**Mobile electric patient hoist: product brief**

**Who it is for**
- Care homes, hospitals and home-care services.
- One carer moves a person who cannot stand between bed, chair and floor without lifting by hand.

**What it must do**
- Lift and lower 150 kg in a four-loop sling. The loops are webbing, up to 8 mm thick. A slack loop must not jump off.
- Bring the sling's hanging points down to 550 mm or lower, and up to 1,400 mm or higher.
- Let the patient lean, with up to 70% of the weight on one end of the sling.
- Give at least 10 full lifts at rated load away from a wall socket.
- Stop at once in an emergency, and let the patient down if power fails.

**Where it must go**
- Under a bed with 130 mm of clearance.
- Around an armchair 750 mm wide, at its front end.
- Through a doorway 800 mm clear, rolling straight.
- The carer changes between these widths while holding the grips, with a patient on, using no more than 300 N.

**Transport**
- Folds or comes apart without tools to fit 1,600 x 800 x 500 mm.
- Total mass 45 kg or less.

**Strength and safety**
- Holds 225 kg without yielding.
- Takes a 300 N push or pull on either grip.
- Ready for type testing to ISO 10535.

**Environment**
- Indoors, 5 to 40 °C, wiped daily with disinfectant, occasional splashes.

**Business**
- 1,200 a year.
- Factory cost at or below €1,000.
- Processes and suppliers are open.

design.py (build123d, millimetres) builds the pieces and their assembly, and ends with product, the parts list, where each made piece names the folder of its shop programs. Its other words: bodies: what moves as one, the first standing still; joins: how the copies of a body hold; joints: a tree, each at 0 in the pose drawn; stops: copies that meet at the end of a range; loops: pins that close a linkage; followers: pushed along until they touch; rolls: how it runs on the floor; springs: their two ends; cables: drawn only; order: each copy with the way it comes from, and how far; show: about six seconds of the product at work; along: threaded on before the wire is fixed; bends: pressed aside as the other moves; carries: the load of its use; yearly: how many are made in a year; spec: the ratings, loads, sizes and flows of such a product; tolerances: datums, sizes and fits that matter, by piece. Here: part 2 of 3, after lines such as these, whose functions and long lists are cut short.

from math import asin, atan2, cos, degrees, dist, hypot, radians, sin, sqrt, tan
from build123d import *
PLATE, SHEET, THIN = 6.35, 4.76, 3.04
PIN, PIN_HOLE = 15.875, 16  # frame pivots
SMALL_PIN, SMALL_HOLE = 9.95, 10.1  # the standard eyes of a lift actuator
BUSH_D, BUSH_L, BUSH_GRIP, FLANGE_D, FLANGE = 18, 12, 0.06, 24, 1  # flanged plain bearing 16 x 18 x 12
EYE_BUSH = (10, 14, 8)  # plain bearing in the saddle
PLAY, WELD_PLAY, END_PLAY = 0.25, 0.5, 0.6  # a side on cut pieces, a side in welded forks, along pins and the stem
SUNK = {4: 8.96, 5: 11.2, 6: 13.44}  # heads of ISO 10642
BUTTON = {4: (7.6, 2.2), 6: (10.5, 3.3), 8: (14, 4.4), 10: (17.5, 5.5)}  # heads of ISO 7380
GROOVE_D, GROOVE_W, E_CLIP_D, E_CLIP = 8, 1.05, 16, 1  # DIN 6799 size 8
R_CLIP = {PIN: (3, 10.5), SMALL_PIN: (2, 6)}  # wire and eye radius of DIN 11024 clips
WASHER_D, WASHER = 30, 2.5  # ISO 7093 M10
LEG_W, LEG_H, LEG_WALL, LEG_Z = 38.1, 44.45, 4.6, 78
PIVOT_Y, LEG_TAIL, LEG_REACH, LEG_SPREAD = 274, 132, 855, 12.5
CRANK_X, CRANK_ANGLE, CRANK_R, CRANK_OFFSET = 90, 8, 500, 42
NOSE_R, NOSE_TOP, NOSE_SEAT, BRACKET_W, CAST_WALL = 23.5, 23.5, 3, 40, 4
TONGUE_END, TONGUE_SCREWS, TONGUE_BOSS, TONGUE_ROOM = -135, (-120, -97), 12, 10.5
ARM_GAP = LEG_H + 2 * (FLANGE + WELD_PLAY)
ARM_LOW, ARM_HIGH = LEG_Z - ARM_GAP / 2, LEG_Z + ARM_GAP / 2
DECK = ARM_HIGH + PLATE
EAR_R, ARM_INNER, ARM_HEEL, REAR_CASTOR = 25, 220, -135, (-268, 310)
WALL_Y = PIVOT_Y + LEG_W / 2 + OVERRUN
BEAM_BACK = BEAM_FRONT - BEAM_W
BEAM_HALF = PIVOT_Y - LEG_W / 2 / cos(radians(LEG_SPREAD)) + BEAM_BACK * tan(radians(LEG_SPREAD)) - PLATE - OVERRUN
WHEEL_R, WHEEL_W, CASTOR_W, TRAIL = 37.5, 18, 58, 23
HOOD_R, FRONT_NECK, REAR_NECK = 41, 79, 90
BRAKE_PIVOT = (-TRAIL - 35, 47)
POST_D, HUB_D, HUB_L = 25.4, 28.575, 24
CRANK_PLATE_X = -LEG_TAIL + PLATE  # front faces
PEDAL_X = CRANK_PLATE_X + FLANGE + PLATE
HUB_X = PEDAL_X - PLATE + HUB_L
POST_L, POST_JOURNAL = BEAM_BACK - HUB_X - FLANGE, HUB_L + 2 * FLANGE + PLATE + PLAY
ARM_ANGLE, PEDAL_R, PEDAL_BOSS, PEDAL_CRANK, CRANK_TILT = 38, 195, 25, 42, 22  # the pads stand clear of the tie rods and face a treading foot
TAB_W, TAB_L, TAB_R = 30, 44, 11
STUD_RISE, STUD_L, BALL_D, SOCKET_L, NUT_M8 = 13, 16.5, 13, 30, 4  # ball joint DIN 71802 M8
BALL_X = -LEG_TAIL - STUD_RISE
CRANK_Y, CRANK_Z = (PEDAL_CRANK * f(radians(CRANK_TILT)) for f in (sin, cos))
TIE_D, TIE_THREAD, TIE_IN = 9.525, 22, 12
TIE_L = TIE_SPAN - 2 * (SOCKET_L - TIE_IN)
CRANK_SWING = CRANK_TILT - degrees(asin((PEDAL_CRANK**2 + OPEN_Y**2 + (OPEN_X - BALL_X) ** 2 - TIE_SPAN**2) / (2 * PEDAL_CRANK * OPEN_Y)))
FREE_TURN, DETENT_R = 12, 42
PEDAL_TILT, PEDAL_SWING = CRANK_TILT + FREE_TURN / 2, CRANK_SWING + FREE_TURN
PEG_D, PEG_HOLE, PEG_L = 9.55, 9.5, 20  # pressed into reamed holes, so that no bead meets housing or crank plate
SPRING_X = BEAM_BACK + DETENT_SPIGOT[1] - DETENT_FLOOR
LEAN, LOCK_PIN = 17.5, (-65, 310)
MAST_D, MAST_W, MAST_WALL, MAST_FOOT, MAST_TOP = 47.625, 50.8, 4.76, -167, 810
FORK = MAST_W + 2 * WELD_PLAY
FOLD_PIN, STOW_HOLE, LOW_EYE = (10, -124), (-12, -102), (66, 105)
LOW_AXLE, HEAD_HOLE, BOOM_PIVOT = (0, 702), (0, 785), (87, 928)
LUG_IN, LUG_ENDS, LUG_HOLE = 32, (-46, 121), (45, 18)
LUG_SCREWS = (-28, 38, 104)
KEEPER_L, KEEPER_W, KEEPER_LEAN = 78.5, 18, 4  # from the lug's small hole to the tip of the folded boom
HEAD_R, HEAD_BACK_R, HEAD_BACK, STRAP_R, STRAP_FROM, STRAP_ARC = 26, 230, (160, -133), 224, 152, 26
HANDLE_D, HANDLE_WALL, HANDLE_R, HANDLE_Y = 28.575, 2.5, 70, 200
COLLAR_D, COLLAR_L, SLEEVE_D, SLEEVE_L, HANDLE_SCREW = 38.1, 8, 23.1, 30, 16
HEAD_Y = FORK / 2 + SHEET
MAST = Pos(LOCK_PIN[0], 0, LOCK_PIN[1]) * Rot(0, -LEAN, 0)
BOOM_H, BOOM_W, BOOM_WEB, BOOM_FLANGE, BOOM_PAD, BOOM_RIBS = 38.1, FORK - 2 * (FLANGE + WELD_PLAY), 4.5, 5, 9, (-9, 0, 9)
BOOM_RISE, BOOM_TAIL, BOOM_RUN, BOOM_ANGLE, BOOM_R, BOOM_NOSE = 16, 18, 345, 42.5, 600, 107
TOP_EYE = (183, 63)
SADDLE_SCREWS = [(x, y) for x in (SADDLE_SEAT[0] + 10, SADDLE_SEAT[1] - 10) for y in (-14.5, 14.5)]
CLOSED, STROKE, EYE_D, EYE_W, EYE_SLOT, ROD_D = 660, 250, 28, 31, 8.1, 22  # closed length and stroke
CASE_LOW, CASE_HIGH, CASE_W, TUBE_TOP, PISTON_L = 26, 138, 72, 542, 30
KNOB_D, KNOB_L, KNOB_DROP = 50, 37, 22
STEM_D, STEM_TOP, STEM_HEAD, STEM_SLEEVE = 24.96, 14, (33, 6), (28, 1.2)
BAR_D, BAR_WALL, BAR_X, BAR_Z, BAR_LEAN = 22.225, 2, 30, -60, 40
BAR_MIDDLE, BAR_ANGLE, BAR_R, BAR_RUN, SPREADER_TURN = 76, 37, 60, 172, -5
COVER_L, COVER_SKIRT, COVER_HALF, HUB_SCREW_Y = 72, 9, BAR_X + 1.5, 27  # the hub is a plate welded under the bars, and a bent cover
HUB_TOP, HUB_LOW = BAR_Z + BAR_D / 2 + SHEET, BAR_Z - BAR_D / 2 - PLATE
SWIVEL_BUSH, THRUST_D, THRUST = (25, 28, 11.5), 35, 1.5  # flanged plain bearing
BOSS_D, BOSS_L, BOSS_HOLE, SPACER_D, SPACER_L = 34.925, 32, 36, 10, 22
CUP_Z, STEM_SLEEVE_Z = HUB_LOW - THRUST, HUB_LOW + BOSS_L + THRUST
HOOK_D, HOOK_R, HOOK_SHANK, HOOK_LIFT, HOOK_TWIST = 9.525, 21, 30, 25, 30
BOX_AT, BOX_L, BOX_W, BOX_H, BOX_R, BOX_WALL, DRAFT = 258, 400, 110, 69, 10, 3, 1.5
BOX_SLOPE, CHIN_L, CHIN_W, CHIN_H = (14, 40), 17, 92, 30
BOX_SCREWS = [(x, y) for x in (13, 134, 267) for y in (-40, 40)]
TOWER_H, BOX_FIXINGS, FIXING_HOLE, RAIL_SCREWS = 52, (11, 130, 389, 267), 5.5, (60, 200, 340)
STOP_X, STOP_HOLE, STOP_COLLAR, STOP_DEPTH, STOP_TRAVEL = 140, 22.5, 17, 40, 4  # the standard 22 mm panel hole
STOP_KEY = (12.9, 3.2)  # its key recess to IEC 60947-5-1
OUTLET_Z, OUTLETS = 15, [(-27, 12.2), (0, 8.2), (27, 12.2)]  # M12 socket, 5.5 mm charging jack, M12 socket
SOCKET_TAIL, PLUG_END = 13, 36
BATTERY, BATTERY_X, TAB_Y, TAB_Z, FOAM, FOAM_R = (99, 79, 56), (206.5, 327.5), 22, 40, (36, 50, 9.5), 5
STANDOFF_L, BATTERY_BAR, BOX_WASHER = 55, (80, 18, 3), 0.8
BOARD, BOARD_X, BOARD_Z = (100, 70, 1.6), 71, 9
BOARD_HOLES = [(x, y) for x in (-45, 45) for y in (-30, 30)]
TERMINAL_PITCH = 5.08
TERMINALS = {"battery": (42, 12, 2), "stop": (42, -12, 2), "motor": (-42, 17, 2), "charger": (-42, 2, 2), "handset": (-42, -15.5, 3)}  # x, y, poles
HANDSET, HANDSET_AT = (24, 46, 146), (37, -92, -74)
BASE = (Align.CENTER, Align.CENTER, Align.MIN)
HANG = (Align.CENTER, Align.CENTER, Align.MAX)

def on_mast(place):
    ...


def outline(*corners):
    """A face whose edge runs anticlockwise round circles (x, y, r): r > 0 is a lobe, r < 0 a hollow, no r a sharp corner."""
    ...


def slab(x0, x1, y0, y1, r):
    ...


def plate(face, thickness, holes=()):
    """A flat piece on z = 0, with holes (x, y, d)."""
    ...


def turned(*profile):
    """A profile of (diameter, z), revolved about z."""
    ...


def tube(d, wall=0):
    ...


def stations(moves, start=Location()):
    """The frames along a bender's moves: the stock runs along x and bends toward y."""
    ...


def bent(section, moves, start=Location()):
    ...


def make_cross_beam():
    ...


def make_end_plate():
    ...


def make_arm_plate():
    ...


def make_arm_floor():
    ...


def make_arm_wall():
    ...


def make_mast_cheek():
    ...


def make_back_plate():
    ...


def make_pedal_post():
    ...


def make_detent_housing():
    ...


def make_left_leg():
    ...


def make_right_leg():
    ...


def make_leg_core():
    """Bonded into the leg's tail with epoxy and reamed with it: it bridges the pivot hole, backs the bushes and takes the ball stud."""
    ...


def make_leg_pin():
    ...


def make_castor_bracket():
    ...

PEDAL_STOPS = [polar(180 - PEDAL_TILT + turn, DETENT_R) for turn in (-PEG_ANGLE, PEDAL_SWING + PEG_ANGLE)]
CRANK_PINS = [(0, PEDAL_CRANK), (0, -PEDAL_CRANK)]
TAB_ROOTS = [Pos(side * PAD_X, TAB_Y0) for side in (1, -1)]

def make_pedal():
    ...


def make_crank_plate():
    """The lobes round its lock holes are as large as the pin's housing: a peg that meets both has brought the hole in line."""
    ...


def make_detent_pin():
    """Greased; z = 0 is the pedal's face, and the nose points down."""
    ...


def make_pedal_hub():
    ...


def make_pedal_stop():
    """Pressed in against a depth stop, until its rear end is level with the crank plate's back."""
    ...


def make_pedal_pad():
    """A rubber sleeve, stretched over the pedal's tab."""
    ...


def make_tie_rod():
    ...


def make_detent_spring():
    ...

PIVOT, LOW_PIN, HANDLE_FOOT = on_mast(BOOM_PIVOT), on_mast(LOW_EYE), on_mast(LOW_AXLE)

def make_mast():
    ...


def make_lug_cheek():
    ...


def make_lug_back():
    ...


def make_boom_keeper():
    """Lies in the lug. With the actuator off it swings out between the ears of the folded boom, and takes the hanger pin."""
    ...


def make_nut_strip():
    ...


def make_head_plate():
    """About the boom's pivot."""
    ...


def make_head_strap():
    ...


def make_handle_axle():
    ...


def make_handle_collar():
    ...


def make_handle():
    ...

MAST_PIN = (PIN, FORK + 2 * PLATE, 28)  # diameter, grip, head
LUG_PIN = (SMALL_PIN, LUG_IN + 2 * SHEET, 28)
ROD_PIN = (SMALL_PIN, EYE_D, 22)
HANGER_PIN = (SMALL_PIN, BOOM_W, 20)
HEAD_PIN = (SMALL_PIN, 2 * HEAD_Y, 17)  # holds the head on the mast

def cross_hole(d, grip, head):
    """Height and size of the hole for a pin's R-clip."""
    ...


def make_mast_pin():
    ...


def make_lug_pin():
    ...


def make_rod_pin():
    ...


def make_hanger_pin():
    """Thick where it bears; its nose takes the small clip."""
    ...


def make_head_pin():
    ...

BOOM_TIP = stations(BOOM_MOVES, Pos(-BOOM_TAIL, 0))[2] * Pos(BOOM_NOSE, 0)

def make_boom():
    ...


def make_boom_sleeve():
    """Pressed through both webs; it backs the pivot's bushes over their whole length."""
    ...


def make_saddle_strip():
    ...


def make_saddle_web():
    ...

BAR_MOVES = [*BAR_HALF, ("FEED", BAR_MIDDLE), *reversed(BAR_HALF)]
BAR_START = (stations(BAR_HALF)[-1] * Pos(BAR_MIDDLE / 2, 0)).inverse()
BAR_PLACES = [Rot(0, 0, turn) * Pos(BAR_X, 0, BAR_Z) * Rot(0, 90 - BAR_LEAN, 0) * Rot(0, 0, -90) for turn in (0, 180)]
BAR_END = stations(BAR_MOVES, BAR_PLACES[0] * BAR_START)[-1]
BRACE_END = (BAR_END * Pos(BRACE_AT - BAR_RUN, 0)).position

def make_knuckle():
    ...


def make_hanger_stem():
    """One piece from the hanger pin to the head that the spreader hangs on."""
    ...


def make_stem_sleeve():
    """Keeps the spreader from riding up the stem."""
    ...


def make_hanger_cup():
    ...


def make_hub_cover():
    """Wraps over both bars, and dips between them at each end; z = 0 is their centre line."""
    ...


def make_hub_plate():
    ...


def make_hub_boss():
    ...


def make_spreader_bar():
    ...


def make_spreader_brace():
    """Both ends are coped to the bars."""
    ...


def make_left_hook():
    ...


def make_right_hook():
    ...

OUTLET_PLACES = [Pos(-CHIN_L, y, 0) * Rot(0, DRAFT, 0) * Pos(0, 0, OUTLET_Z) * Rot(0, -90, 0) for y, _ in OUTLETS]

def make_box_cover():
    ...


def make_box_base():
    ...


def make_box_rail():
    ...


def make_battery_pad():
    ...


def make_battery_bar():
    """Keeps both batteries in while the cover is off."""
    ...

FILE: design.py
def make_control_board():
    length, width, thickness = BOARD
    return plate(Face.make_rect(length, width), thickness, [(x, y, 3.2) for x, y in BOARD_HOLES])

# ---- Bought parts

def button_screw(d, length):
    head, high = BUTTON[d]
    with BuildPart() as screw:
        add(turned((0, -length), (d - 1.2, -length), (d, 0.6 - length), (d, 0), (head, 0), (head, 0.15 * high), (0.9 * head, 0.42 * high), (0.7 * head, 0.76 * high), (0.42 * head, high), (0, high)))
        with BuildSketch(Plane.XY.offset(high)):
            RegularPolygon(0.3 * d, 6, major_radius=False)
        extrude(amount=-0.55 * high, mode=Mode.SUBTRACT)
    return screw.part


def sunk_screw(d, length):
    with BuildPart() as screw:
        add(turned((0, -length), (d - 1, -length), (d, 0.5 - length), (d, (d - SUNK[d]) / 2), (SUNK[d], 0), (0, 0)))
        with BuildSketch():
            RegularPolygon(0.3 * d, 6, major_radius=False)
        extrude(amount=-0.4 * d, mode=Mode.SUBTRACT)
    return screw.part


def tapping_screw(d, length):
    return turned((0, -length), (0.2 * d, -length), (d, 0.8 * d - length), (d, 0), (1.89 * d, 0), (1.89 * d, 0.48 * d), (1.27 * d, 0.83 * d), (0, 0.83 * d))


def nut(d, flats, high, crown=0):
    with BuildPart() as piece:
        with BuildSketch():
            RegularPolygon(flats / 2, 6, major_radius=False)
        extrude(amount=high)
        Cylinder(0.45 * flats, high + crown, align=BASE)
        Hole(d / 2)
    return piece.part


def ring(bore, d, high):
    return turned((bore, 0), (d, 0), (d, high), (bore, high))


def make_e_clip():
    with BuildPart() as clip:
        add(ring(GROOVE_D, E_CLIP_D, E_CLIP))
        Box(E_CLIP_D, 0.85 * GROOVE_D, E_CLIP, align=(Align.MIN, Align.CENTER, Align.MIN), mode=Mode.SUBTRACT)
    return clip.part


def r_clip(d):
    """The straight leg runs along x through the pin, the waved one springs over it."""
    (wire, eye), wave = R_CLIP[d], 35
    hump, knee = (d + wire) / 2 - 0.2, ("BEND", 2 * wave, 2 * wire)
    run = (eye + (eye - hump) * cos(radians(wave))) / sin(radians(wave))
    reach = (hump + 4 * wire + eye) * sin(radians(wave)) + run * cos(radians(wave))
    flip = ("TURN", 180)
    return bent(tube(wire), [("FEED", d + reach), ("BEND", 180 + wave, eye), ("FEED", run), flip, knee, flip, ("BEND", 2 * wave, hump), flip, knee], Pos(-d, 0))


def flanged_bush(bore, d, length, flange_d, flange):
    return turned((bore, flange - length), (d + BUSH_GRIP, flange - length), (d + BUSH_GRIP, 0), (flange_d, 0), (flange_d, flange), (bore, flange))


def make_standoff():
    with BuildPart() as standoff:
        with BuildSketch():
            RegularPolygon(3.5, 6, major_radius=False)
        extrude(amount=STANDOFF_L)
        Cylinder(2, 8, align=HANG)
        with Locations((0, 0, STANDOFF_L)):
            Hole(2, 8)
    return standoff.part


def make_ball_stud():
    with BuildPart() as stud:
        Sphere(BALL_D / 2)
        add(turned((0, -STUD_RISE - STUD_L), (8, -STUD_RISE - STUD_L), (8, -STUD_RISE), (6.5, -STUD_RISE), (6.5, 0), (0, 0)))
        with BuildSketch(Plane.XY.offset(-STUD_RISE)):
            RegularPolygon(5.5, 6, major_radius=False)
        extrude(amount=3.5)
    return stud.part


def make_ball_socket():
    with BuildPart() as socket:
        Sphere(10)
        split(bisect_by=Plane.XY.offset(-4.2))
        add(Rot(0, 90, 0) * turned((0, 7), (8, 7), (13, 14), (13, SOCKET_L), (8, SOCKET_L), (8, 14), (0, 14)))
        Sphere(BALL_D / 2 + 0.05, mode=Mode.SUBTRACT)
    return socket.part


def castor_stem(top, seat, d):
    """The fixed part, tapped M10; a castor stands on z = 0 with its stem on the z axis."""
    return turned((0, top - 26), (22, top - 26), (22, top - 22), (18, top - 22), (18, top), (d - 3, top), (d, top + 1), (d, seat), (10, seat), (10, seat - 20), (0, seat - 20))


def castor_body(top):
    gap = CASTOR_W / 2 - WHEEL_W
    with BuildPart() as body:
        with Locations(Pos(-TRAIL, 0, WHEEL_R) * Rot(90, 0, 0)):
            Cylinder(HOOD_R, CASTOR_W - 14)
        fillet(body.edges().filter_by(GeomType.CIRCLE), 2)
        with Locations((0, 0, WHEEL_R)):
            Cylinder(19, top - WHEEL_R - 0.1, align=BASE)
        split(bisect_by=Plane.XY.offset(WHEEL_R - 12))
        with Locations(Pos(-TRAIL, 0, WHEEL_R) * Rot(90, 0, 0)):
            Cylinder(4.1, CASTOR_W, mode=Mode.SUBTRACT)
            with Locations((0, 0, CASTOR_W / 2 + gap - 0.5), (0, 0, -CASTOR_W / 2 - gap + 0.5)):
                Cylinder(WHEEL_R + 1, CASTOR_W, mode=Mode.SUBTRACT)
        add(turned((0, top - 26.1), (22.2, top - 26.1), (22.2, top - 21.9), (18.2, top - 21.9), (18.2, top), (0, top)), mode=Mode.SUBTRACT)
    return body.part


def make_braked_body():
    with BuildPart() as body:
        add(castor_body(REAR_NECK))
        with Locations((BRAKE_PIVOT[0] - 4, 0, BRAKE_PIVOT[1] + 4)):
            Box(22, 14.4, 26, mode=Mode.SUBTRACT)
        with Locations((BRAKE_PIVOT[0], 0, BRAKE_PIVOT[1])):
            Cylinder(2.1, 19, rotation=(90, 0, 0), mode=Mode.SUBTRACT)
    return body.part


def make_brake_tab():
    with BuildPart() as tab:
        extrude(Plane.XZ * outline((0, 0, 4.5), (-26, 19, 3.5)), 7, both=True)
        extrude(Plane.XZ * outline((-18, 14, 4), (-26, 19, 5)), 13, both=True)
        Cylinder(2, 18.8, rotation=(90, 0, 0))
    return tab.part


def make_castor_wheels():
    out, inner = CASTOR_W / 2, CASTOR_W / 2 - WHEEL_W
    half = [(8, inner), (2 * WHEEL_R - 3, inner), (2 * WHEEL_R, inner + 2), (2 * WHEEL_R, out - 4), (2 * WHEEL_R - 5, out - 1), (62, out - 1), (61, out - 2), (59, out - 1), (42, out - 3), (24, out - 3), (20, out), (0, out)]
    return turned(*half, *[(d, -z) for d, z in reversed(half)])


def make_actuator():
    """Gear case, motor, outer tube and rear eye, about the lower pin."""
    with BuildPart() as actuator:
        extrude(Plane.XZ * outline((-26, CASE_LOW + 4, 4), (28, CASE_LOW + 7, 6), (0, 80, 54), (53, 122, -12), (37, CASE_HIGH - 4, 4), (-23, CASE_HIGH - 4, 4), (117, 80, 150)), CASE_W / 2, both=True)
        chamfer(actuator.faces().sort_by(Axis.Y)[0].edges() + actuator.faces().sort_by(Axis.Y)[-1].edges(), 2)
        with Locations(Plane.XZ.offset(CASE_W / 2)):
            with Locations((-24, 34), (-25, 54), (-25, 88), (-23, 123), (38, 102), (40, 62), (28, 38)):
                Hole(3, 4)
            with Locations((31, 129)):
                with GridLocations(6, 0, 3, 1):
                    Box(3.5, 8, 3, mode=Mode.SUBTRACT)
        with Locations(Pos(6, CASE_W / 2, 72) * Rot(-90, 0, 0)):
            add(turned((0, 0), (60, 0), (60, 70), (52, 76), (0, 76)))
        with BuildSketch(Plane.XY.offset(CASE_HIGH)):
            add(slab(-19, 32, -20, 20, 14))
        extrude(amount=TUBE_TOP - 6 - CASE_HIGH)
        with BuildSketch(Plane.XY.offset(TUBE_TOP - 6)):
            add(slab(-20.5, 33, -21, 21, 15))
        extrude(amount=6, taper=20)
        Cylinder(EYE_D / 2, EYE_W, rotation=(90, 0, 0))
        Box(EYE_D - 2, EYE_D, CASE_LOW + 1, align=BASE)
        Cylinder(SMALL_HOLE / 2, EYE_W, rotation=(90, 0, 0), mode=Mode.SUBTRACT)
        add(turned((0, TUBE_TOP), (0, PISTON_LOW), (28.2, PISTON_LOW), (28.2, TUBE_TOP - 20), (ROD_D + 0.1, TUBE_TOP - 20), (ROD_D + 0.1, TUBE_TOP)), mode=Mode.SUBTRACT)
    return actuator.part


PISTON_LOW = TUBE_TOP - 20 - PISTON_L - STROKE


def make_actuator_rod():
    """Piston tube and slotted eye, about the upper pin."""
    low, neck = PISTON_LOW - CLOSED, -KNOB_DROP - KNOB_L
    with BuildPart() as rod:
        Cylinder(EYE_D / 2 - 1, EYE_D, rotation=(90, 0, 0))
        Box(EYE_D - 2, EYE_D, KNOB_DROP, align=HANG)
        Box(EYE_D, EYE_SLOT, 36, mode=Mode.SUBTRACT)
        Cylinder(SMALL_HOLE / 2, EYE_D, rotation=(90, 0, 0), mode=Mode.SUBTRACT)
        add(turned((0, low), (28, low), (28, low + PISTON_L), (ROD_D, low + PISTON_L), (ROD_D, neck), (18, neck), (18, -KNOB_DROP), (0, -KNOB_DROP)))
    return rod.part


def make_lowering_knob():
    with BuildPart() as knob:
        with BuildSketch():
            add(tube(KNOB_D, KNOB_D / 2 - 9))
            with PolarLocations(KNOB_D / 2 + 4, 8, 22.5):
                Circle(7, mode=Mode.SUBTRACT)
        extrude(amount=KNOB_L)
    return knob.part


def make_tube_plug():
    """Hollow, with three thin ribs that the tube's bore bends back."""
    rib = BAR_D - 2 * BAR_WALL + 0.8
    ribs = [point for z in (-11, -8, -5) for point in ((15, z - 1), (rib, z - 0.4), (rib, z), (15, z))]
    return turned((0, 4.5), (12.6, 3.4), (12.6, -12), *ribs, (15, 0), (BAR_D - 0.4, 0), (BAR_D - 0.4, 2), (17, 4.5), (0, 6))


def make_battery():
    with BuildPart() as battery:
        with BuildSketch():
            RectangleRounded(*BATTERY[:2], 2)
        extrude(amount=BATTERY[2])
        with Locations(*[(BATTERY[0] / 2, y, TAB_Z - 9) for y in (-TAB_Y, TAB_Y)]):  # 4.8 mm tabs lie along the lid: their receptacles go on from the cover's side
            Box(9, 4.8, 0.8, align=BASE)
            with Locations((4.5, 0)):
                Box(0.8, 4.8, 9, align=BASE)
    return battery.part


def make_stop_switch():
    """For a 22.5 mm panel hole."""
    with BuildPart() as switch:
        add(turned((0, -STOP_DEPTH), (21, -STOP_DEPTH), (21, -14), (22, -14), (22, 0), (37, 0), (35, STOP_COLLAR - STOP_TRAVEL), (14.2, STOP_COLLAR - STOP_TRAVEL), (14.2, 7),
                   (17.2, 7), (17.2, 4 - STOP_TRAVEL), (0, 4 - STOP_TRAVEL)))
        with Locations((0, -6, -STOP_DEPTH), (0, 6, -STOP_DEPTH)):
            Box(4.8, 0.8, 10)
        with Locations((STOP_KEY[0] - 1.5, 0)):
            Box(2.4, STOP_KEY[1] - 0.3, 2.5, align=HANG)
    return switch.part


def make_stop_button():
    return turned((0, 4), (17, 4), (17, 7), (14, 7), (14, STOP_COLLAR), (38, STOP_COLLAR), (40, STOP_COLLAR + 3), (40, 32), (35, 36), (0, 37))

def make_handset():
    """About the handle tube that its hook clips on."""
    (thick, wide, tall), (x, _, z) = HANDSET, HANDSET_AT
    with BuildPart() as handset:
        with Locations((x, 0, z)):
            Box(thick, wide, tall, align=BASE)
        fillet(handset.edges(), 9)
        with BuildSketch(Plane.XZ):
            add(outline((x - thick / 2 + 1, 42), (x - thick / 2 + 1, 46), (-14, 34, 4), (-15, -6, 2.5), (-14, 32, -0.5)))
            Circle(HANDLE_D / 2 + 3)
            Circle(HANDLE_D / 2, mode=Mode.SUBTRACT)
            with Locations((0, -4.5)):
                Rectangle(2 * HANDLE_D, HANDLE_D, align=(Align.CENTER, Align.MAX), mode=Mode.SUBTRACT)
        extrude(amount=8, both=True)
        with Locations(*[(x + thick / 2, 0, z + high) for high in (85, 115)]):
            Cylinder(10, 2, rotation=(0, 90, 0))
        with Locations((x, 0, z)):
            add(turned((0, 1), (0, -26), (8, -26), *[(d, -22 + 6 * k + dz) for k in range(3) for d, dz in ((11 + k, 0), (11 + k, 3), (8, 3), (8, 6))], (14, -4), (15, 1)))
    return handset.part


def make_socket():
    """M12 panel socket: a nut holds it from inside, and the plug screws onto its nose."""
    return turned((0, -SOCKET_TAIL), (7, -SOCKET_TAIL), (7, -10), (12, -10), (12, 0), (16.8, 0), (16.8, 3), (12, 3), (12, 10), (0, 10))


def make_plug():
    return turned((0, 10), (12, 10), (12, 3.5), (15, 3.5), (15, 13), (13, 13), (13, 24), (8, PLUG_END), (0, PLUG_END))


def make_charging_jack():
    """For a 28 V plug-in charger, which like the sling is an accessory."""
    return turned((0, -13), (6.5, -13), (6.5, -8), (8, -8), (8, 0), (10, 0), (10, 2), (5.6, 2), (5.6, -7), (0, -7))


# ---- Where things stand

SIDES = (-1, 1)  # right, left

FLIP, SIDE, REAR = Rot(180, 0, 0), Rot(90, 0, 0), Plane((0, 0, 0), (0, -1, 0), (-1, 0, 0)).location


def across(place, y):
    """At (x, z), with the piece's z toward the right side."""
    return Pos(place[0], y, place[1]) * SIDE


def pair(place, half):
    """On both sides of (x, z), each with its z outward."""
    return [across(place, -half), across(place, half) * FLIP]


def aimed(origin, x, z):
    return Plane(origin, x, z).location


LEGS = [Pos(0, side * PIVOT_Y, LEG_Z) for side in SIDES]
NOSES = [leg * Pos(LEG_REACH, side * CRANK_OFFSET) for leg, side in zip(LEGS, SIDES)]
FRONT_CASTORS = [nose * Pos(0, 0, -LEG_Z) for nose in NOSES]
REAR_CASTORS = [Pos(REAR_CASTOR[0], side * REAR_CASTOR[1]) for side in SIDES]
PEDAL = Pos(PEDAL_X, 0, LEG_Z) * REAR * Rot(0, 0, PEDAL_TILT)
CRANK_PLATE = Pos(CRANK_PLATE_X, 0, LEG_Z) * REAR * Rot(0, 0, CRANK_TILT)
HUB = Pos(HUB_X, 0, LEG_Z) * REAR
CRANK_BALLS = [Vector(BALL_X, side * CRANK_Y, LEG_Z + side * CRANK_Z) for side in SIDES]
TAIL_BALLS = [Vector(BALL_X, side * PIVOT_Y, LEG_Z) for side in SIDES]
JOINTS = [aimed(a, b - a, (-1, 0, 0)) for ends in zip(CRANK_BALLS, TAIL_BALLS) for a, b in (ends, ends[::-1])]
BOOM = across(PIVOT, 0) * Rot(0, 0, BOOM_RISE) * FLIP
TOP_PIN, TIP = [(p.X, p.Z) for p in ((BOOM * Pos(*TOP_EYE)).position, (BOOM * BOOM_TIP).position)]
SADDLE = BOOM * Pos(0, BOOM_H / 2) * Rot(-90, 0, 0)
EXTENDED = dist(LOW_PIN, TOP_PIN)
ACTUATOR = Pos(LOW_PIN[0], 0, LOW_PIN[1]) * Rot(0, degrees(asin((TOP_PIN[0] - LOW_PIN[0]) / EXTENDED)), 0)
HANGER = Pos(TIP[0], 0, TIP[1])
SPREADER = HANGER * Rot(0, 0, SPREADER_TURN)
BAR_ENDS = [Plane(end) for bar in BAR_PLACES for frames in [stations(BAR_MOVES, SPREADER * bar * BAR_START)] for end in (frames[0] * Rot(0, 0, 180), frames[-1])]
HOOKS = [aimed(end.origin, end.x_dir, end.x_dir.cross(Vector(0, 0, 1))) * Pos(-HOOK_SHANK, (BAR_D + HOOK_D) / 2) for end in BAR_ENDS]
BRACES = [SPREADER * Rot(0, 0, turn) * aimed((0, BRACE_END.Y, BRACE_END.Z), (1, 0, 0), (0, Plane(BAR_END).x_dir.Y, Plane(BAR_END).x_dir.Z)) for turn in (0, 180)]
BEHIND = Vector(HANDLE_FOOT[1] - PIVOT[1], 0, PIVOT[0] - HANDLE_FOOT[0]).normalized()
HANDLES = [aimed((x, side * (HEAD_Y + COLLAR_L), z), (0, side, 0), BEHIND) for side, (x, z) in zip(SIDES, (HANDLE_FOOT, PIVOT))]
COLLARS = [aimed((x, side * (HEAD_Y + COLLAR_L), z), BEHIND, (0, side, 0)) for side in SIDES for x, z in (PIVOT, HANDLE_FOOT)]
BOX = MAST * Pos(-MAST_D / 2 - SHEET, 0, BOX_AT) * Rot(0, -90, 0)
BATTERIES = [BOX * Pos(x, 0, BOX_WALL) for x in BATTERY_X]
STANDOFF = BOX * Pos(BOX_FIXINGS[-1], 0, BOX_WALL + BOX_WASHER)
STOP = BOX * Pos(STOP_X, 0, BOX_H)
HANDSET_PLACE = Pos(HANDLE_FOOT[0], HANDSET_AT[1], HANDLE_FOOT[1])
MAST_PINS = [across(p, -MAST_PIN[1] / 2) * Rot(0, 0, 90 + LEAN) for p in (LOCK_PIN, on_mast(FOLD_PIN))]
SMALL_PINS = [across(LOW_PIN, -LUG_PIN[1] / 2) * Rot(0, 0, LEAN - 100), across(TOP_PIN, -ROD_PIN[1] / 2) * Rot(0, 0, 135 + BOOM_RISE),
              across(TIP, -HANGER_PIN[1] / 2) * Rot(0, 0, 180 + BOOM_RISE - BOOM_ANGLE)]
HEAD_PIN_PLACE = across(on_mast(HEAD_HOLE), -HEAD_Y)
KEEPER = MAST * across(LUG_HOLE, LUG_IN / 2) * Rot(0, 0, 90 + KEEPER_LEAN)

if __name__ == "__main__":
    arm_plate, arm_floor, arm_wall, end_plate, cheek, head_plate = make_arm_plate(), make_arm_floor(), make_arm_wall(), make_end_plate(), make_mast_cheek(), make_head_plate()
    core, bracket, wheels, stud, socket = make_leg_core(), make_castor_bracket(), make_castor_wheels(), make_ball_stud(), make_ball_socket()
    bush, swivel_bush = flanged_bush(PIN_HOLE, BUSH_D, BUSH_L, FLANGE_D, FLANGE), flanged_bush(*SWIVEL_BUSH, THRUST_D, THRUST)
    m10, m6, washer = button_screw(10, 20), button_screw(6, 16), ring(10.5, WASHER_D, WASHER)
    flat = lambda z: [Pos(0, 0, z + PLATE) * FLIP, Pos(0, 0, z)]
    caps = [*[leg * turn * Pos(0, 0, ARM_GAP / 2 + PLATE) for leg in LEGS for turn in (Rot(), FLIP)], *[c * Pos(0, 0, DECK) for c in REAR_CASTORS],
            Pos(BEAM_BACK - POST_L - POST_JOURNAL, 0, LEG_Z) * REAR]
    strap = across(PIVOT, 0) * Pos(*HEAD_BACK) * Rot(0, 0, STRAP_FROM + 90) * Pos(0, -STRAP_R)
    assembly = Compound(children=[
        Location() * make_cross_beam(),  # Cross beam-1
        *[across((0, 0), y) * end_plate for y in (-BEAM_HALF, BEAM_HALF + PLATE)],  # End plate
        *[place * arm_plate for place in flat(ARM_HIGH)],  # Arm plate
        *[place * arm_floor for place in flat(ARM_LOW - PLATE)],  # Arm floor
        *[across((0, 0), y) * arm_wall for y in (-WALL_Y, WALL_Y + SHEET)],  # Arm wall
        *[across((0, 0), y) * cheek for y in (-FORK / 2, FORK / 2 + PLATE)],  # Mast cheek
        MAST * Pos(-MAST_D / 2 - PLAY, 0) * REAR * make_back_plate(),  # Back plate-1
        Pos(BEAM_BACK, 0, LEG_Z) * REAR * make_pedal_post(),  # Pedal post-1
        Pos(BEAM_BACK, DETENT_R, LEG_Z) * REAR * make_detent_housing(),  # Detent housing-1
        LEGS[0] * make_right_leg(),  # Right leg-1
        LEGS[1] * make_left_leg(),  # Left leg-1
        *[leg * core for leg in LEGS],  # Leg core
        *[leg * make_leg_pin() for leg in LEGS],  # Leg pin
        *[nose * bracket for nose in NOSES],  # Castor bracket
        *[leg * turn * Pos(0, 0, LEG_H / 2) * bush for leg in LEGS for turn in (Rot(), FLIP)],  # Bush
        *[place * bush for place in (HUB * FLIP, HUB * Pos(0, 0, HUB_L), *pair(PIVOT, BOOM_W / 2))],  # Bush
        *[place * washer for place in (*caps, *[nose * Pos(0, 0, NOSE_TOP) for nose in NOSES])],  # Washer
        *[place * Pos(0, 0, WASHER) * m10 for place in caps],  # Screw M10
        *[MAST * Pos(MAST_D / 2 + SHEET, 0, z) * Rot(0, 90, 0) * button_screw(8, 20) for z in LUG_SCREWS],  # Lug screw
        *[nose * Pos(0, 0, NOSE_TOP + WASHER) * button_screw(10, 35) for nose in NOSES],  # Castor screw
        *[nose * Pos(x, 0, -LEG_H / 2) * FLIP * m6 for nose in NOSES for x in TONGUE_SCREWS],  # Screw M6
        *[collar * Pos(HANDLE_D / 2, 0, HANDLE_SCREW) * Rot(0, 90, 0) * m6 for collar in COLLARS],  # Screw M6
        *[place * castor_stem(FRONT_NECK, LEG_Z + NOSE_SEAT, 36) for place in FRONT_CASTORS],  # Front castor stem
        *[place * castor_body(FRONT_NECK) for place in FRONT_CASTORS],  # Front castor body
        *[place * across((-TRAIL, WHEEL_R), 0) * wheels for place in FRONT_CASTORS],  # Front castor wheels
        *[place * castor_stem(REAR_NECK, ARM_HIGH, 54) for place in REAR_CASTORS],  # Rear castor stem
        *[place * make_braked_body() for place in REAR_CASTORS],  # Rear castor body
        *[place * across((-TRAIL, WHEEL_R), 0) * wheels for place in REAR_CASTORS],  # Rear castor wheels
        *[place * Pos(BRAKE_PIVOT[0], 0, BRAKE_PIVOT[1]) * make_brake_tab() for place in REAR_CASTORS],  # Brake tab
        PEDAL * make_pedal(),  # Pedal-1
        HUB * make_pedal_hub(),  # Pedal hub-1
        CRANK_PLATE * make_crank_plate(),  # Crank plate-1
        CRANK_PLATE * ring(PIN_HOLE, BUSH_D + BUSH_GRIP, 6),  # Crank bush-1
        *[PEDAL * root * Pos(0, TAB_R + PLATE / 2, TAB_R + PLATE) * make_pedal_pad() for root in TAB_ROOTS],  # Pedal pad
        *[place * stud for place in JOINTS],  # Ball stud
        *[place * socket for place in JOINTS],  # Ball socket
        *[place * Pos(SOCKET_L, 0) * Rot(0, 90, 0) * nut(8, 13, NUT_M8) for place in JOINTS],  # Jam nut
        *[place * Pos(SOCKET_L - TIE_IN, 0) * Rot(0, 90, 0) * make_tie_rod() for place in JOINTS[::2]],  # Tie rod
        *[CRANK_PLATE * Pos(*p) * FLIP * nut(8, 13, 6.8, 2.4) for p in CRANK_PINS],  # Stud nut
        *[PEDAL * Pos(*p, 2 * PLATE + FLANGE - PEG_L) * make_pedal_stop() for p in PEDAL_STOPS],  # Pedal stop
        Pos(PEDAL_X, DETENT_R, LEG_Z) * Rot(0, 90, 0) * make_detent_pin(),  # Detent pin-1
        Pos(SPRING_X, DETENT_R, LEG_Z) * REAR * make_detent_spring(),  # Detent spring-1
        MAST * make_mast(),  # Mast-1
        *[place * make_mast_pin() for place in MAST_PINS],  # Mast pin
        *[place * Pos(0, 0, cross_hole(*MAST_PIN)[0]) * r_clip(PIN) for place in MAST_PINS],  # Large clip
        MAST * Pos(MAST_D / 2 + SHEET, 0) * Rot(0, -90, 0) * make_lug_back(),  # Lug back-1
        *[MAST * across((0, 0), y) * make_lug_cheek() for y in (-LUG_IN / 2, LUG_IN / 2 + SHEET)],  # Lug cheek
        MAST * Pos(MAST_D / 2 - MAST_WALL, 0) * Rot(0, -90, 0) * make_nut_strip(),  # Nut strip-1
        KEEPER * make_boom_keeper(),  # Boom keeper-1
        KEEPER * Pos(0, 0, -SHEET) * FLIP * button_screw(8, 20),  # Keeper screw-1
        KEEPER * Pos(0, 0, THIN) * nut(8, 13, 6.8, 2.4),  # Keeper nut-1
        *[across(PIVOT, y) * head_plate for y in (-FORK / 2, HEAD_Y)],  # Head plate
        strap * make_head_strap(),  # Head strap-1
        HEAD_PIN_PLACE * make_head_pin(),  # Head pin-1
        HEAD_PIN_PLACE * Pos(0, 0, -HEAD_PIN[1] - END_PLAY - E_CLIP) * Rot(0, 0, 90) * make_e_clip(),  # E-clip-1
        *[aimed((x, 0, z), BEHIND, (0, 1, 0)) * make_handle_axle() for x, z in (PIVOT, HANDLE_FOOT)],  # Handle axle
        *[place * make_handle_collar() for place in COLLARS],  # Handle collar
        *[place * make_handle() for place in HANDLES],  # Handle
        BOOM * make_boom(),  # Boom-1
        BOOM * Pos(0, 0, -BOOM_W / 2) * make_boom_sleeve(),  # Boom sleeve-1
        SADDLE * make_saddle_strip(),  # Saddle strip-1
        BOOM * Pos(0, 0, -PLATE / 2) * make_saddle_web(),  # Saddle web-1
        BOOM * Pos(*TOP_EYE, -EYE_BUSH[2] / 2) * ring(EYE_BUSH[0], EYE_BUSH[1] + BUSH_GRIP / 2, EYE_BUSH[2]),  # Saddle bush-1
        *[SADDLE * Pos(x, y, PLATE) * sunk_screw(6, 16) for x, y in SADDLE_SCREWS],  # Saddle screw
        ACTUATOR * make_actuator(),  # Actuator-1
        ACTUATOR * Pos(0, 0, EXTENDED) * make_actuator_rod(),  # Actuator rod-1
        ACTUATOR * Pos(0, 0, EXTENDED - KNOB_DROP - KNOB_L) * make_lowering_knob(),  # Lowering knob-1
        SMALL_PINS[0] * make_lug_pin(),  # Lug pin-1
        SMALL_PINS[1] * make_rod_pin(),  # Rod pin-1
        SMALL_PINS[2] * make_hanger_pin(),  # Hanger pin-1
        *[place * Pos(0, 0, cross_hole(*pin)[0]) * r_clip(SMALL_PIN) for place, pin in zip(SMALL_PINS, (LUG_PIN, ROD_PIN, HANGER_PIN))],  # Small clip
        HANGER * SIDE * make_knuckle(),  # Knuckle-1
        HANGER * Pos(STEM_D / 2 + 12, 0) * Rot(0, 90, 0) * turned((0, -12), (3.8, -12), (5, -11.4), (5, 0), (2.5, 0), (2.5, -3), (0, -3)),  # Knuckle screw-1
        HANGER * make_hanger_stem(),  # Hanger stem-1
        HANGER * Pos(0, 0, STEM_SLEEVE_Z) * make_stem_sleeve(),  # Stem sleeve-1
        HANGER * Pos(0, 0, CUP_Z) * make_hanger_cup(),  # Hanger cup-1
        SPREADER * Pos(0, 0, HUB_LOW) * make_hub_boss(),  # Hub boss-1
        *[SPREADER * Pos(0, 0, HUB_LOW) * place * swivel_bush for place in (FLIP, Pos(0, 0, BOSS_L))],  # Swivel bush
        SPREADER * Pos(0, 0, BAR_Z) * make_hub_cover(),  # Hub cover-1
        SPREADER * Pos(0, 0, HUB_LOW) * make_hub_plate(),  # Hub plate-1

        *[SPREADER * Pos(0, y, HUB_LOW + PLATE) * ring(5.3, SPACER_D, SPACER_L) for y in (-HUB_SCREW_Y, HUB_SCREW_Y)],  # Hub spacer
        *[SPREADER * Pos(0, y, HUB_TOP) * sunk_screw(5, 35) for y in (-HUB_SCREW_Y, HUB_SCREW_Y)],  # Hub screw
        *[SPREADER * place * make_spreader_bar() for place in BAR_PLACES],  # Spreader bar
        *[place * make_spreader_brace() for place in BRACES],  # Spreader brace
        *[place * make_left_hook() for place in HOOKS[::2]],  # Left hook
        *[place * make_right_hook() for place in HOOKS[1::2]],  # Right hook
        *[end.location * Rot(0, 90, 0) * make_tube_plug() for end in BAR_ENDS],  # Tube plug
        BOX * Pos(0, 0, -SHEET) * make_box_rail(),  # Box rail-1
        *[BOX * Pos(x, 0) * sunk_screw(4, 10) for x in RAIL_SCREWS],  # Rail screw
        BOX * make_box_base(),  # Box base-1
        *[BOX * Pos(x, 0, BOX_WALL) * ring(4.3, 9, BOX_WASHER) for x in BOX_FIXINGS],  # Box washer
        *[BOX * Pos(x, 0, BOX_WALL + BOX_WASHER) * button_screw(4, 8) for x in BOX_FIXINGS[:-1]],  # Box screw
        STANDOFF * make_standoff(),  # Standoff-1
        STANDOFF * Pos(0, 0, STANDOFF_L) * ring(4.3, 9, BOX_WASHER),  # Box washer-5
        STANDOFF * Pos(0, 0, STANDOFF_L + BOX_WASHER) * make_battery_bar(),  # Battery bar-1
        STANDOFF * Pos(0, 0, STANDOFF_L + BOX_WASHER + BATTERY_BAR[2]) * button_screw(4, 8),  # Box screw-4

        BOX * Pos(BOARD_X, 0, BOARD_Z) * make_control_board(),  # Control board-1
        *[BOX * Pos(BOARD_X + x, y, BOARD_Z + BOARD[2]) * tapping_screw(2.9, 6.5) for x, y in BOARD_HOLES],  # Board screw
        *[place * make_battery() for place in BATTERIES],  # Battery
        *[place * Pos(0, 0, BATTERY[2]) * make_battery_pad() for place in BATTERIES],  # Battery pad
        BOX * make_box_cover(),  # Box cover-1
        *[BOX * Pos(x, y, TOWER_H - BOX_WALL) * FLIP * tapping_screw(3.5, 16) for x, y in BOX_SCREWS],  # Cover screw
        STOP * make_stop_switch(),  # Stop switch-1
        STOP * make_stop_button(),  # Stop button-1
        STOP * Pos(0, 0, -BOX_WALL) * FLIP * nut(22, 27, 6),  # Stop nut-1
        BOX * OUTLET_PLACES[0] * make_socket(),  # Handset socket-1
        BOX * OUTLET_PLACES[0] * make_plug(),  # Handset plug-1
        BOX * OUTLET_PLACES[2] * make_socket(),  # Motor socket-1
        BOX * OUTLET_PLACES[2] * make_plug(),  # Motor plug-1
        *[BOX * place * Pos(0, 0, -BOX_WALL) * FLIP * Rot(0, 0, 90) * nut(12, 18, 6) for place in OUTLET_PLACES[::2]],  # Socket nut
        BOX * OUTLET_PLACES[1] * make_charging_jack(),  # Charging jack-1
        BOX * OUTLET_PLACES[1] * Pos(0, 0, -BOX_WALL) * FLIP * nut(8, 13, NUT_M8),  # Jack nut-1
        HANDSET_PLACE * make_handset(),  # Handset-1
    ])

BLUE, SILVER, WHITE, GREY, CASE = "#1c2f7c paint", "#dedce0 paint", "#f0eff2 paint", "#77747a paint", "#d2d2d4 plastic"
STEEL, STRONG, PINS, ALLOY, EXTRUSION = "mild steel S235", "structural steel S355", "steel C45", "alloy steel 42CrMo4", "aluminium 6061-T6"
MADE = [
    (STRONG, BLUE, "Cross beam, End plate, Arm plate, Arm floor, Arm wall, Mast cheek, Back plate, Pedal post, Detent housing, Lug back, Lug cheek, Head plate, Head strap, Saddle strip, Saddle web"),
    (EXTRUSION, SILVER, "Right leg, Left leg, Mast, Handle collar"),
    (EXTRUSION, WHITE, "Boom"),
    (EXTRUSION, "aluminium", "Leg core"),
    (EXTRUSION, GREY, "Hanger cup"),
    ("aluminium 6063-T6", BLUE, "Handle"),
    ("aluminium A380", BLUE, "Castor bracket"),
    (STRONG, "zinc steel", "Pedal, Pedal hub, Pedal stop, Crank plate"),
    ("phosphor bronze", "bronze", "Detent pin"),
    (STEEL, "zinc steel", "Nut strip, Box rail, Boom sleeve, Boom keeper"),
    ("stainless steel 304", "steel", "Stem sleeve"),
    (PINS, "zinc steel", "Handle axle, Tie rod"),
    ("bolt steel 23MnB4", "zinc steel", "Mast pin, Head pin"),
    (ALLOY, "zinc steel", "Leg pin, Lug pin, Rod pin, Hanger pin, Hanger stem"),
    (STRONG, WHITE, "Spreader bar, Spreader brace, Left hook, Right hook, Hub plate, Hub boss"),
    (STRONG, GREY, "Hub cover"),
    ("spring steel", "steel", "Detent spring"),
    ("acetal (POM)", "#efe4d2 plastic", "Knuckle, Battery bar"),
    ("rubber EPDM", "black rubber", "Pedal pad"),
    ("foam", "dark grey foam", "Battery pad"),
    ("ABS V0", CASE, "Box base, Box cover"),
    ("FR4", "green", "Control board"),
]
STANDARD = {
    "Screw M10": "ISO7380 M10x20, thread lock", "Castor screw": "ISO7380 M10x35, thread lock", "Screw M6": "ISO7380 M6x16, thread lock",
    "Lug screw": "ISO7380 M8x20, thread lock", "Saddle screw": "ISO10642 M6x16, thread lock", "Hub screw": "ISO10642 M5x35, thread lock",
    "Rail screw": "ISO10642 M4x10, thread lock", "Knuckle screw": "ISO4026 M5x12", "Keeper screw": "ISO7380 M8x20", "Keeper nut": "ISO7040 M8", "Stud nut": "ISO7040 M8", "Jam nut": "ISO4035 M8",
    "E-clip": "DIN6799 8", "Box washer": "ISO7089 M4", "Box screw": "ISO7380 M4x8", "Board screw": "TAPPING 2.9x6.5",
    "Cover screw": "TAPPING 3.5x16", "Socket nut": "ISO4035 M12x1.5", "Charging jack": "JACK 5.5x2.1", "Jack nut": "ISO4035 M8x1",
}
CASTOR, BRAKED = "twin-wheel swivel castor 75 mm, M10, 100 kg", "twin-wheel swivel castor 75 mm with brake, M10, 100 kg"
LIFTER = "linear actuator 24 V 7 A, 10 kN, guaranteed to hold 13 kN at rest, 250 mm stroke, push only (spline), with bushed eyes, brake, safety nut, limit switches and manual lowering"
BALL_JOINT, STOPPER = "angle ball joint DIN 71802 M8, thread lock on the stud", "emergency stop switch 22 mm, 10 A, latching, twist to release"


def thread(d, pitch, start, end, male=False):
    return {"male": male, "d": d, "pitch": pitch, "from": start, "to": end}


def unit(name, material, finish, grams, *threads):
    return {"bought": name, "material": material, "finish": finish, "grams": grams, "threads": list(threads)}


UNITS = {
    "Bush": unit("flanged plain bearing 16 x 18 x 12, PTFE-lined bronze", "phosphor bronze", "bronze", 7),
    "Swivel bush": unit("flanged plain bearing 25 x 28 x 11.5, PTFE-lined bronze", "phosphor bronze", "bronze", 16),
    "Crank bush": unit("plain bearing 16 x 18 x 6, PTFE-lined bronze", "phosphor bronze", "bronze", 3),
    "Saddle bush": unit("plain bearing 10 x 14 x 8, high-tensile bronze with solid lubricant", "phosphor bronze", "bronze", 5),
    "Standoff": unit("hexagon standoff M4 x 55, male and female", "steel", "zinc steel", 17, thread(4, 0.7, (0, 0, 0), (0, 0, -8), True), thread(4, 0.7, (0, 0, STANDOFF_L), (0, 0, STANDOFF_L - 8))),
    "Hub spacer": unit("spacer sleeve 5.3 x 10 x 22", "steel", "zinc steel", 10),
    "Large clip": unit("R-clip DIN 11024, 3 mm", "spring steel", "zinc steel", 8) | {"flexible": True},
    "Small clip": unit("R-clip DIN 11024, 2 mm", "spring steel", "zinc steel", 2) | {"flexible": True},
    "Washer": unit("large washer ISO 7093 M10", "steel", "zinc steel", 12),
    "Front castor stem": unit(CASTOR, "steel", GREY, 70, thread(10, 1.5, (0, 0, LEG_Z + NOSE_SEAT), (0, 0, LEG_Z + NOSE_SEAT - 20))),
    "Front castor body": unit(CASTOR, "PA6", "#7d787e plastic", 90),
    "Front castor wheels": unit(CASTOR, "PA6", "#74727c plastic", 150),
    "Rear castor stem": unit(BRAKED, "steel", GREY, 100, thread(10, 1.5, (0, 0, ARM_HIGH), (0, 0, ARM_HIGH - 20))),
    "Rear castor body": unit(BRAKED, "PA6", "#7d787e plastic", 130),
    "Rear castor wheels": unit(BRAKED, "PA6", "#74727c plastic", 150),
    "Brake tab": unit(BRAKED, "PA6", "#b02a3c plastic", 10),
    "Ball stud": unit(BALL_JOINT, "steel", "zinc steel", 18, thread(8, 1.25, (0, 0, -STUD_RISE), (0, 0, -STUD_RISE - STUD_L), True)),
    "Ball socket": unit(BALL_JOINT, "steel", "zinc steel", 25, thread(8, 1.25, (SOCKET_L, 0, 0), (14, 0, 0))),
    "Actuator": unit(LIFTER, "aluminium", "#d6d4d6 plastic", 3400),
    "Actuator rod": unit(LIFTER, "steel", "chrome", 900),
    "Lowering knob": unit(LIFTER, "PA6", "#b8283c plastic", 50),
    "Tube plug": unit("ribbed plug for 22 mm tube", "LDPE", "black plastic", 2) | {"flexible": True},
    "Battery": unit("sealed lead-acid battery 12 V 2.9 Ah", "ABS", "black plastic", 1100),
    "Stop switch": unit(STOPPER, "PA6", "#f0a83c plastic", 35, thread(22, 1.5, (0, 0, 0), (0, 0, -14), True)),
    "Stop button": unit(STOPPER, "PA6", "#c81e1e plastic", 15),
    "Stop nut": unit("lock nut M22 x 1.5", "PA6", "black plastic", 3, thread(22, 1.5, (0, 0, 0), (0, 0, 6))),
    "Handset": unit("two-key handset 24 V with spring clip and coiled lead", "ABS", "#e6e6e6 plastic", 130),
}
for user, kind in (("Motor", "M12 L-coded, 16 A"), ("Handset", "M12 A-coded, 3 poles")):  # the codings keep the plugs from being swapped
    UNITS[f"{user} socket"] = unit(f"panel socket {kind}", "brass", "nickel", 14, thread(12, 1.5, (0, 0, 0), (0, 0, -10), True), thread(12, 1, (0, 0, 3), (0, 0, 10), True))
    UNITS[f"{user} plug"] = unit(f"moulded cable plug {kind}", "TPU", "#77747a plastic", 12, thread(12, 1, (0, 0, 3.5), (0, 0, 10)))
pieces = {name: {"folder": name.lower().replace(" ", "_"), "material": material, "finish": finish} for material, finish, names in MADE for name in names.split(", ")}
pieces |= {name: {"bought": size} | ({"finish": "zinc steel"} if size.startswith(("ISO", "DIN")) else {}) for name, size in STANDARD.items()} | UNITS
pieces["Tie rod"]["threads"] = [thread(8, 1.25, (0, 0, z), (0, 0, z + TIE_THREAD - 3), True) for z in (0, TIE_L - TIE_THREAD + 3)]


def copies(name, *numbers):
    return [f"{name}-{n}" for n in numbers]


def lot(names):
    """All copies of the pieces named: "Mast, Handle x2"."""
    return [copy for name, _, count in (item.partition(" x") for item in names.split(", ")) for copy in copies(name, *range(1, int(count or 1) + 1))]


def xyz(place):
    return place[0], 0, place[1]


def put(names, way=None, travel=30):
    return {"put": names.split(", ") if isinstance(names, str) else names} | ({"from": list(way), "travel": travel} if way else {})


def group(name, steps, way, travel):
    return [{"group": name, "steps": steps}, put("@" + name, way, travel)]


def hinge(name, on, at, axis, **more):
    return {"name": name, "type": "hinge", "on": on, "moves": name, "at": list(at), "axis": list(axis), **more}


def slide(name, on, at, axis, **more):
    return hinge(name, on, at, axis, type="slide", **more)


def lead(d, colour, *points):
    """A cable through points (body, place, direction)."""
    return {"d": d, "finish": colour, "through": [[body, list(at), list(Vector(way).normalized())] for body, at, way in points]}


def fixed(frame, *points):
    """Points (x, y, z, direction) of a frame on the mast."""
    return [("mast", (frame * Pos(x, y, z)).position, (frame * Pos(*way)).position - frame.position) for x, y, z, way in points]


def pole(terminal, n):
    x, y, poles = TERMINALS[terminal]
    return BOARD_X + x, y + (n - (poles + 1) / 2) * TERMINAL_PITCH * (1 if x > 0 else -1), BOARD_Z + BOARD[2] + 1


X, Y, Z, BACK, RIGHT, DOWN = (1, 0, 0), (0, 1, 0), (0, 0, 1), (-1, 0, 0), (0, -1, 0), (0, 0, -1)
FORWARD, ALONG, UNDER = Plane(MAST).x_dir, Plane(MAST).z_dir, Plane(BOOM).y_dir
HANDS = [(1, "right"), (2, "left")]
TABS = *[x + BATTERY[0] / 2 + 4.5 for x in BATTERY_X], BOX_WALL + TAB_Z
INSIDE, OUTSIDE = SOCKET_TAIL - CHIN_L, -PLUG_END - CHIN_L
OVER = BOX_WALL + BATTERY[2] + 4
COIL = [(8 * cos(radians(120 * k)), 8 * sin(radians(120 * k)), -2.3 * k, (-sin(radians(120 * k)), cos(radians(120 * k)), -0.14)) for k in range(112)]
HANDSET_TAIL = HANDSET_AT[0], 0, HANDSET_AT[2] - 26
cables = [
    # Both batteries stand upright, with the pack's two ends a battery apart; their leads end in insulated 4.8 mm receptacles.
    lead(2.5, "red plastic", *fixed(BOX, (TABS[0], TAB_Y, TABS[2], Z), (245, 30, OVER, BACK), (160, 30, OVER, BACK), (*pole("battery", 1), DOWN))),
    lead(2.5, "black plastic", *fixed(BOX, (TABS[1], -TAB_Y, TABS[2], Z), (362, -33, OVER, BACK), (160, -33, OVER, BACK), (118, -18, 58, Y), (*pole("battery", 2), DOWN))),
    lead(2.5, "blue plastic", *fixed(BOX, (TABS[0], -TAB_Y, TABS[2], Z), (280, -29, OVER, X), (345, -29, OVER, X), (362, 0, OVER, Y), (TABS[1], TAB_Y, TABS[2], DOWN))),
    # All leads from the cover lie in loops, so that it can be lifted off.
    *[lead(2.5, "red plastic", *fixed(BOX, (STOP_X, y, BOX_H - STOP_DEPTH - 4, BACK), (122, y + 3, 34, (-1, 0, 1)), (70, y + 6, 52, BACK), (48, y / 2 - 10, 46, RIGHT),
                                      (90, y / 2 - 16, 40, X), (*pole("stop", n), DOWN))) for n, y in ((1, -6), (2, 6))],
    *[lead(1.5, colour, *fixed(BOX, (13 - CHIN_L, y, OUTLET_Z, X), (16, y, 34, (1, 0, 1)), (70, y + 24, 38, X), (88, y + 14, 35, RIGHT), (50, y + 2, 33, BACK),
                               (*pole("charger", n), DOWN))) for n, y, colour in ((1, 2, "red plastic"), (2, -2, "black plastic"))],
    *[lead(2.5, colour, *fixed(BOX, (INSIDE, OUTLETS[2][0] + y, OUTLET_Z, X), (18, 27 + y, 30, (1, 0, 1)), (80, 38 + y, 44, X), (100, 30 + y, 44, RIGHT), (55, 20 + y, 42, BACK),
                               (*pole("motor", n), DOWN))) for n, y, colour in ((1, 1.3, "brown plastic"), (2, -1.3, "blue plastic"))],
    *[lead(1.5, "grey plastic", *fixed(BOX, (INSIDE, OUTLETS[0][0] + y, OUTLET_Z, X), (18, y - 27, 30, (1, 0, 1)), (80, y - 40, 34, X), (100, y - 32, 32, Y), (55, y - 22, 32, BACK),
                                       (*pole("handset", n), DOWN))) for n, y in ((1, 1.6), (2, 0), (3, -1.6))],
    lead(6, "#9a9698 plastic", *fixed(BOX, (OUTSIDE, OUTLETS[2][0], OUTLET_Z, BACK), (-180, 42, 3, BACK), (-220, 52, -25, DOWN), (-190, 64, -80, X)),
         ("actuator", (ACTUATOR * Pos(6, 80, 42)).position, Z)),
    lead(4, "#cfcdcf plastic", *fixed(HANDSET_PLACE, (*HANDSET_TAIL, DOWN)), *fixed(MAST, (-26, -50, 480, DOWN)), *fixed(Pos(-172, -66, 632) * Rot(0, -7, 0), *COIL),
         *fixed(BOX, (-150, -40, 8, X), (OUTSIDE, OUTLETS[0][0], OUTLET_Z, X))),
]

LIFT_RANGE = [CLOSED - EXTENDED, CLOSED + STROKE - EXTENDED]
bodies = {
    "frame": ["Cross beam-1"],
    "mast": lot("Mast, Lug back, Lug cheek x2, Nut strip, Lug screw x3, Lug pin, Small clip, Boom keeper, Keeper screw, Keeper nut, Head plate x2, Head strap, Head pin, E-clip, "
                "Handle axle x2, Handle collar x4, Handle x2, Handset, Box rail, Rail screw x3, Box base, Box washer x5, Box screw x4, Control board, Board screw x4, Battery x2, "
                "Battery pad x2, Standoff, Battery bar, Box cover, Cover screw x6, Stop switch, Stop nut, Handset socket, Handset plug, Motor socket, Motor plug, Socket nut x2, "
                "Charging jack, Jack nut") + copies("Screw M6", 5, 6, 7, 8),
    "lock pin": ["Mast pin-1"],
    "lock clip": ["Large clip-1"],
    "boom": lot("Boom, Boom sleeve, Saddle strip, Saddle web, Saddle bush, Saddle screw x4, Rod pin, Hanger pin") + copies("Small clip", 2, 3) + copies("Bush", 7, 8),
    "actuator": ["Actuator-1"],
    "lift": ["Actuator rod-1"],
    "knob": ["Lowering knob-1"],
    "hanger": lot("Knuckle, Knuckle screw, Hanger stem, Hanger cup"),
    "spreader": lot("Hub cover, Hub plate, Hub boss, Swivel bush x2, Stem sleeve, Hub spacer x2, Hub screw x2, Spreader bar x2, Spreader brace x2, Left hook x2, Right hook x2, Tube plug x4"),
    "pedal": lot("Pedal, Pedal hub, Pedal stop x2, Pedal pad x2") + copies("Bush", 5, 6),
    "crank": lot("Crank plate, Crank bush, Stud nut x2") + copies("Ball stud", 1, 3),
    "detent": ["Detent pin-1"],
    "stop": ["Stop button-1"],
}
joints = [
    slide("lock clip", "frame", (MAST_PINS[0] * Pos(0, 0, cross_hole(*MAST_PIN)[0])).position, ALONG, range=[0, 30], comes_out=True),  # it sits in the lock pin
    slide("lock pin", "frame", xyz(LOCK_PIN), RIGHT, range=[0, 75], comes_out=True, after={"lock clip": 30}),
    # With the actuator in, the mast folds until the spreader is on the floor. For transport the spreader and the actuator are unpinned, the hanger pin holds
    # the boom to its keeper, and the mast goes on to FOLDED, between the legs, where the lug pin locks it through the cheeks' small holes
    hinge("mast", "frame", xyz(on_mast(FOLD_PIN)), Y, range=[0, 73], after={"lock clip": 30, "lock pin": 75, "lift": LIFT_RANGE[1]}, holds_by=["Mast pin-1", "Mast-1"]),
    hinge("boom", "mast", xyz(PIVOT), RIGHT),
    hinge("actuator", "mast", xyz(LOW_PIN), RIGHT),
    slide("lift", "actuator", xyz(TOP_PIN), Plane(ACTUATOR).z_dir, range=LIFT_RANGE, holds_by=["Actuator-1", "Actuator rod-1"]),
    hinge("knob", "lift", xyz(TOP_PIN), Plane(ACTUATOR).z_dir),  # inside the actuator it winds the rod down
    hinge("hanger", "boom", xyz(TIP), RIGHT, range=[-57, 180], holds_by="load"),  # hangs plumb by its weight
    hinge("spreader", "hanger", xyz(TIP), Z),
    hinge("crank", "frame", (CRANK_PLATE_X, 0, LEG_Z), X, range=[0, CRANK_SWING], after={"pedal": FREE_TURN}, holds_by=["Detent pin-1", "Crank plate-1"]),
    hinge("pedal", "crank", (PEDAL_X, 0, LEG_Z), X, range=[0, FREE_TURN], holds_by=["Detent pin-1", "Pedal-1"]),  # its free turn between the pegs
    slide("detent", "frame", (PEDAL_X, DETENT_R, LEG_Z), X, range=[0, 5]),
    slide("stop", "mast", STOP.position, FORWARD, range=[0, STOP_TRAVEL], holds_by=["Stop switch-1", "Stop button-1"]),
]
loops = [{"between": ["lift", "boom"], "at": xyz(TOP_PIN), "axis": RIGHT}]
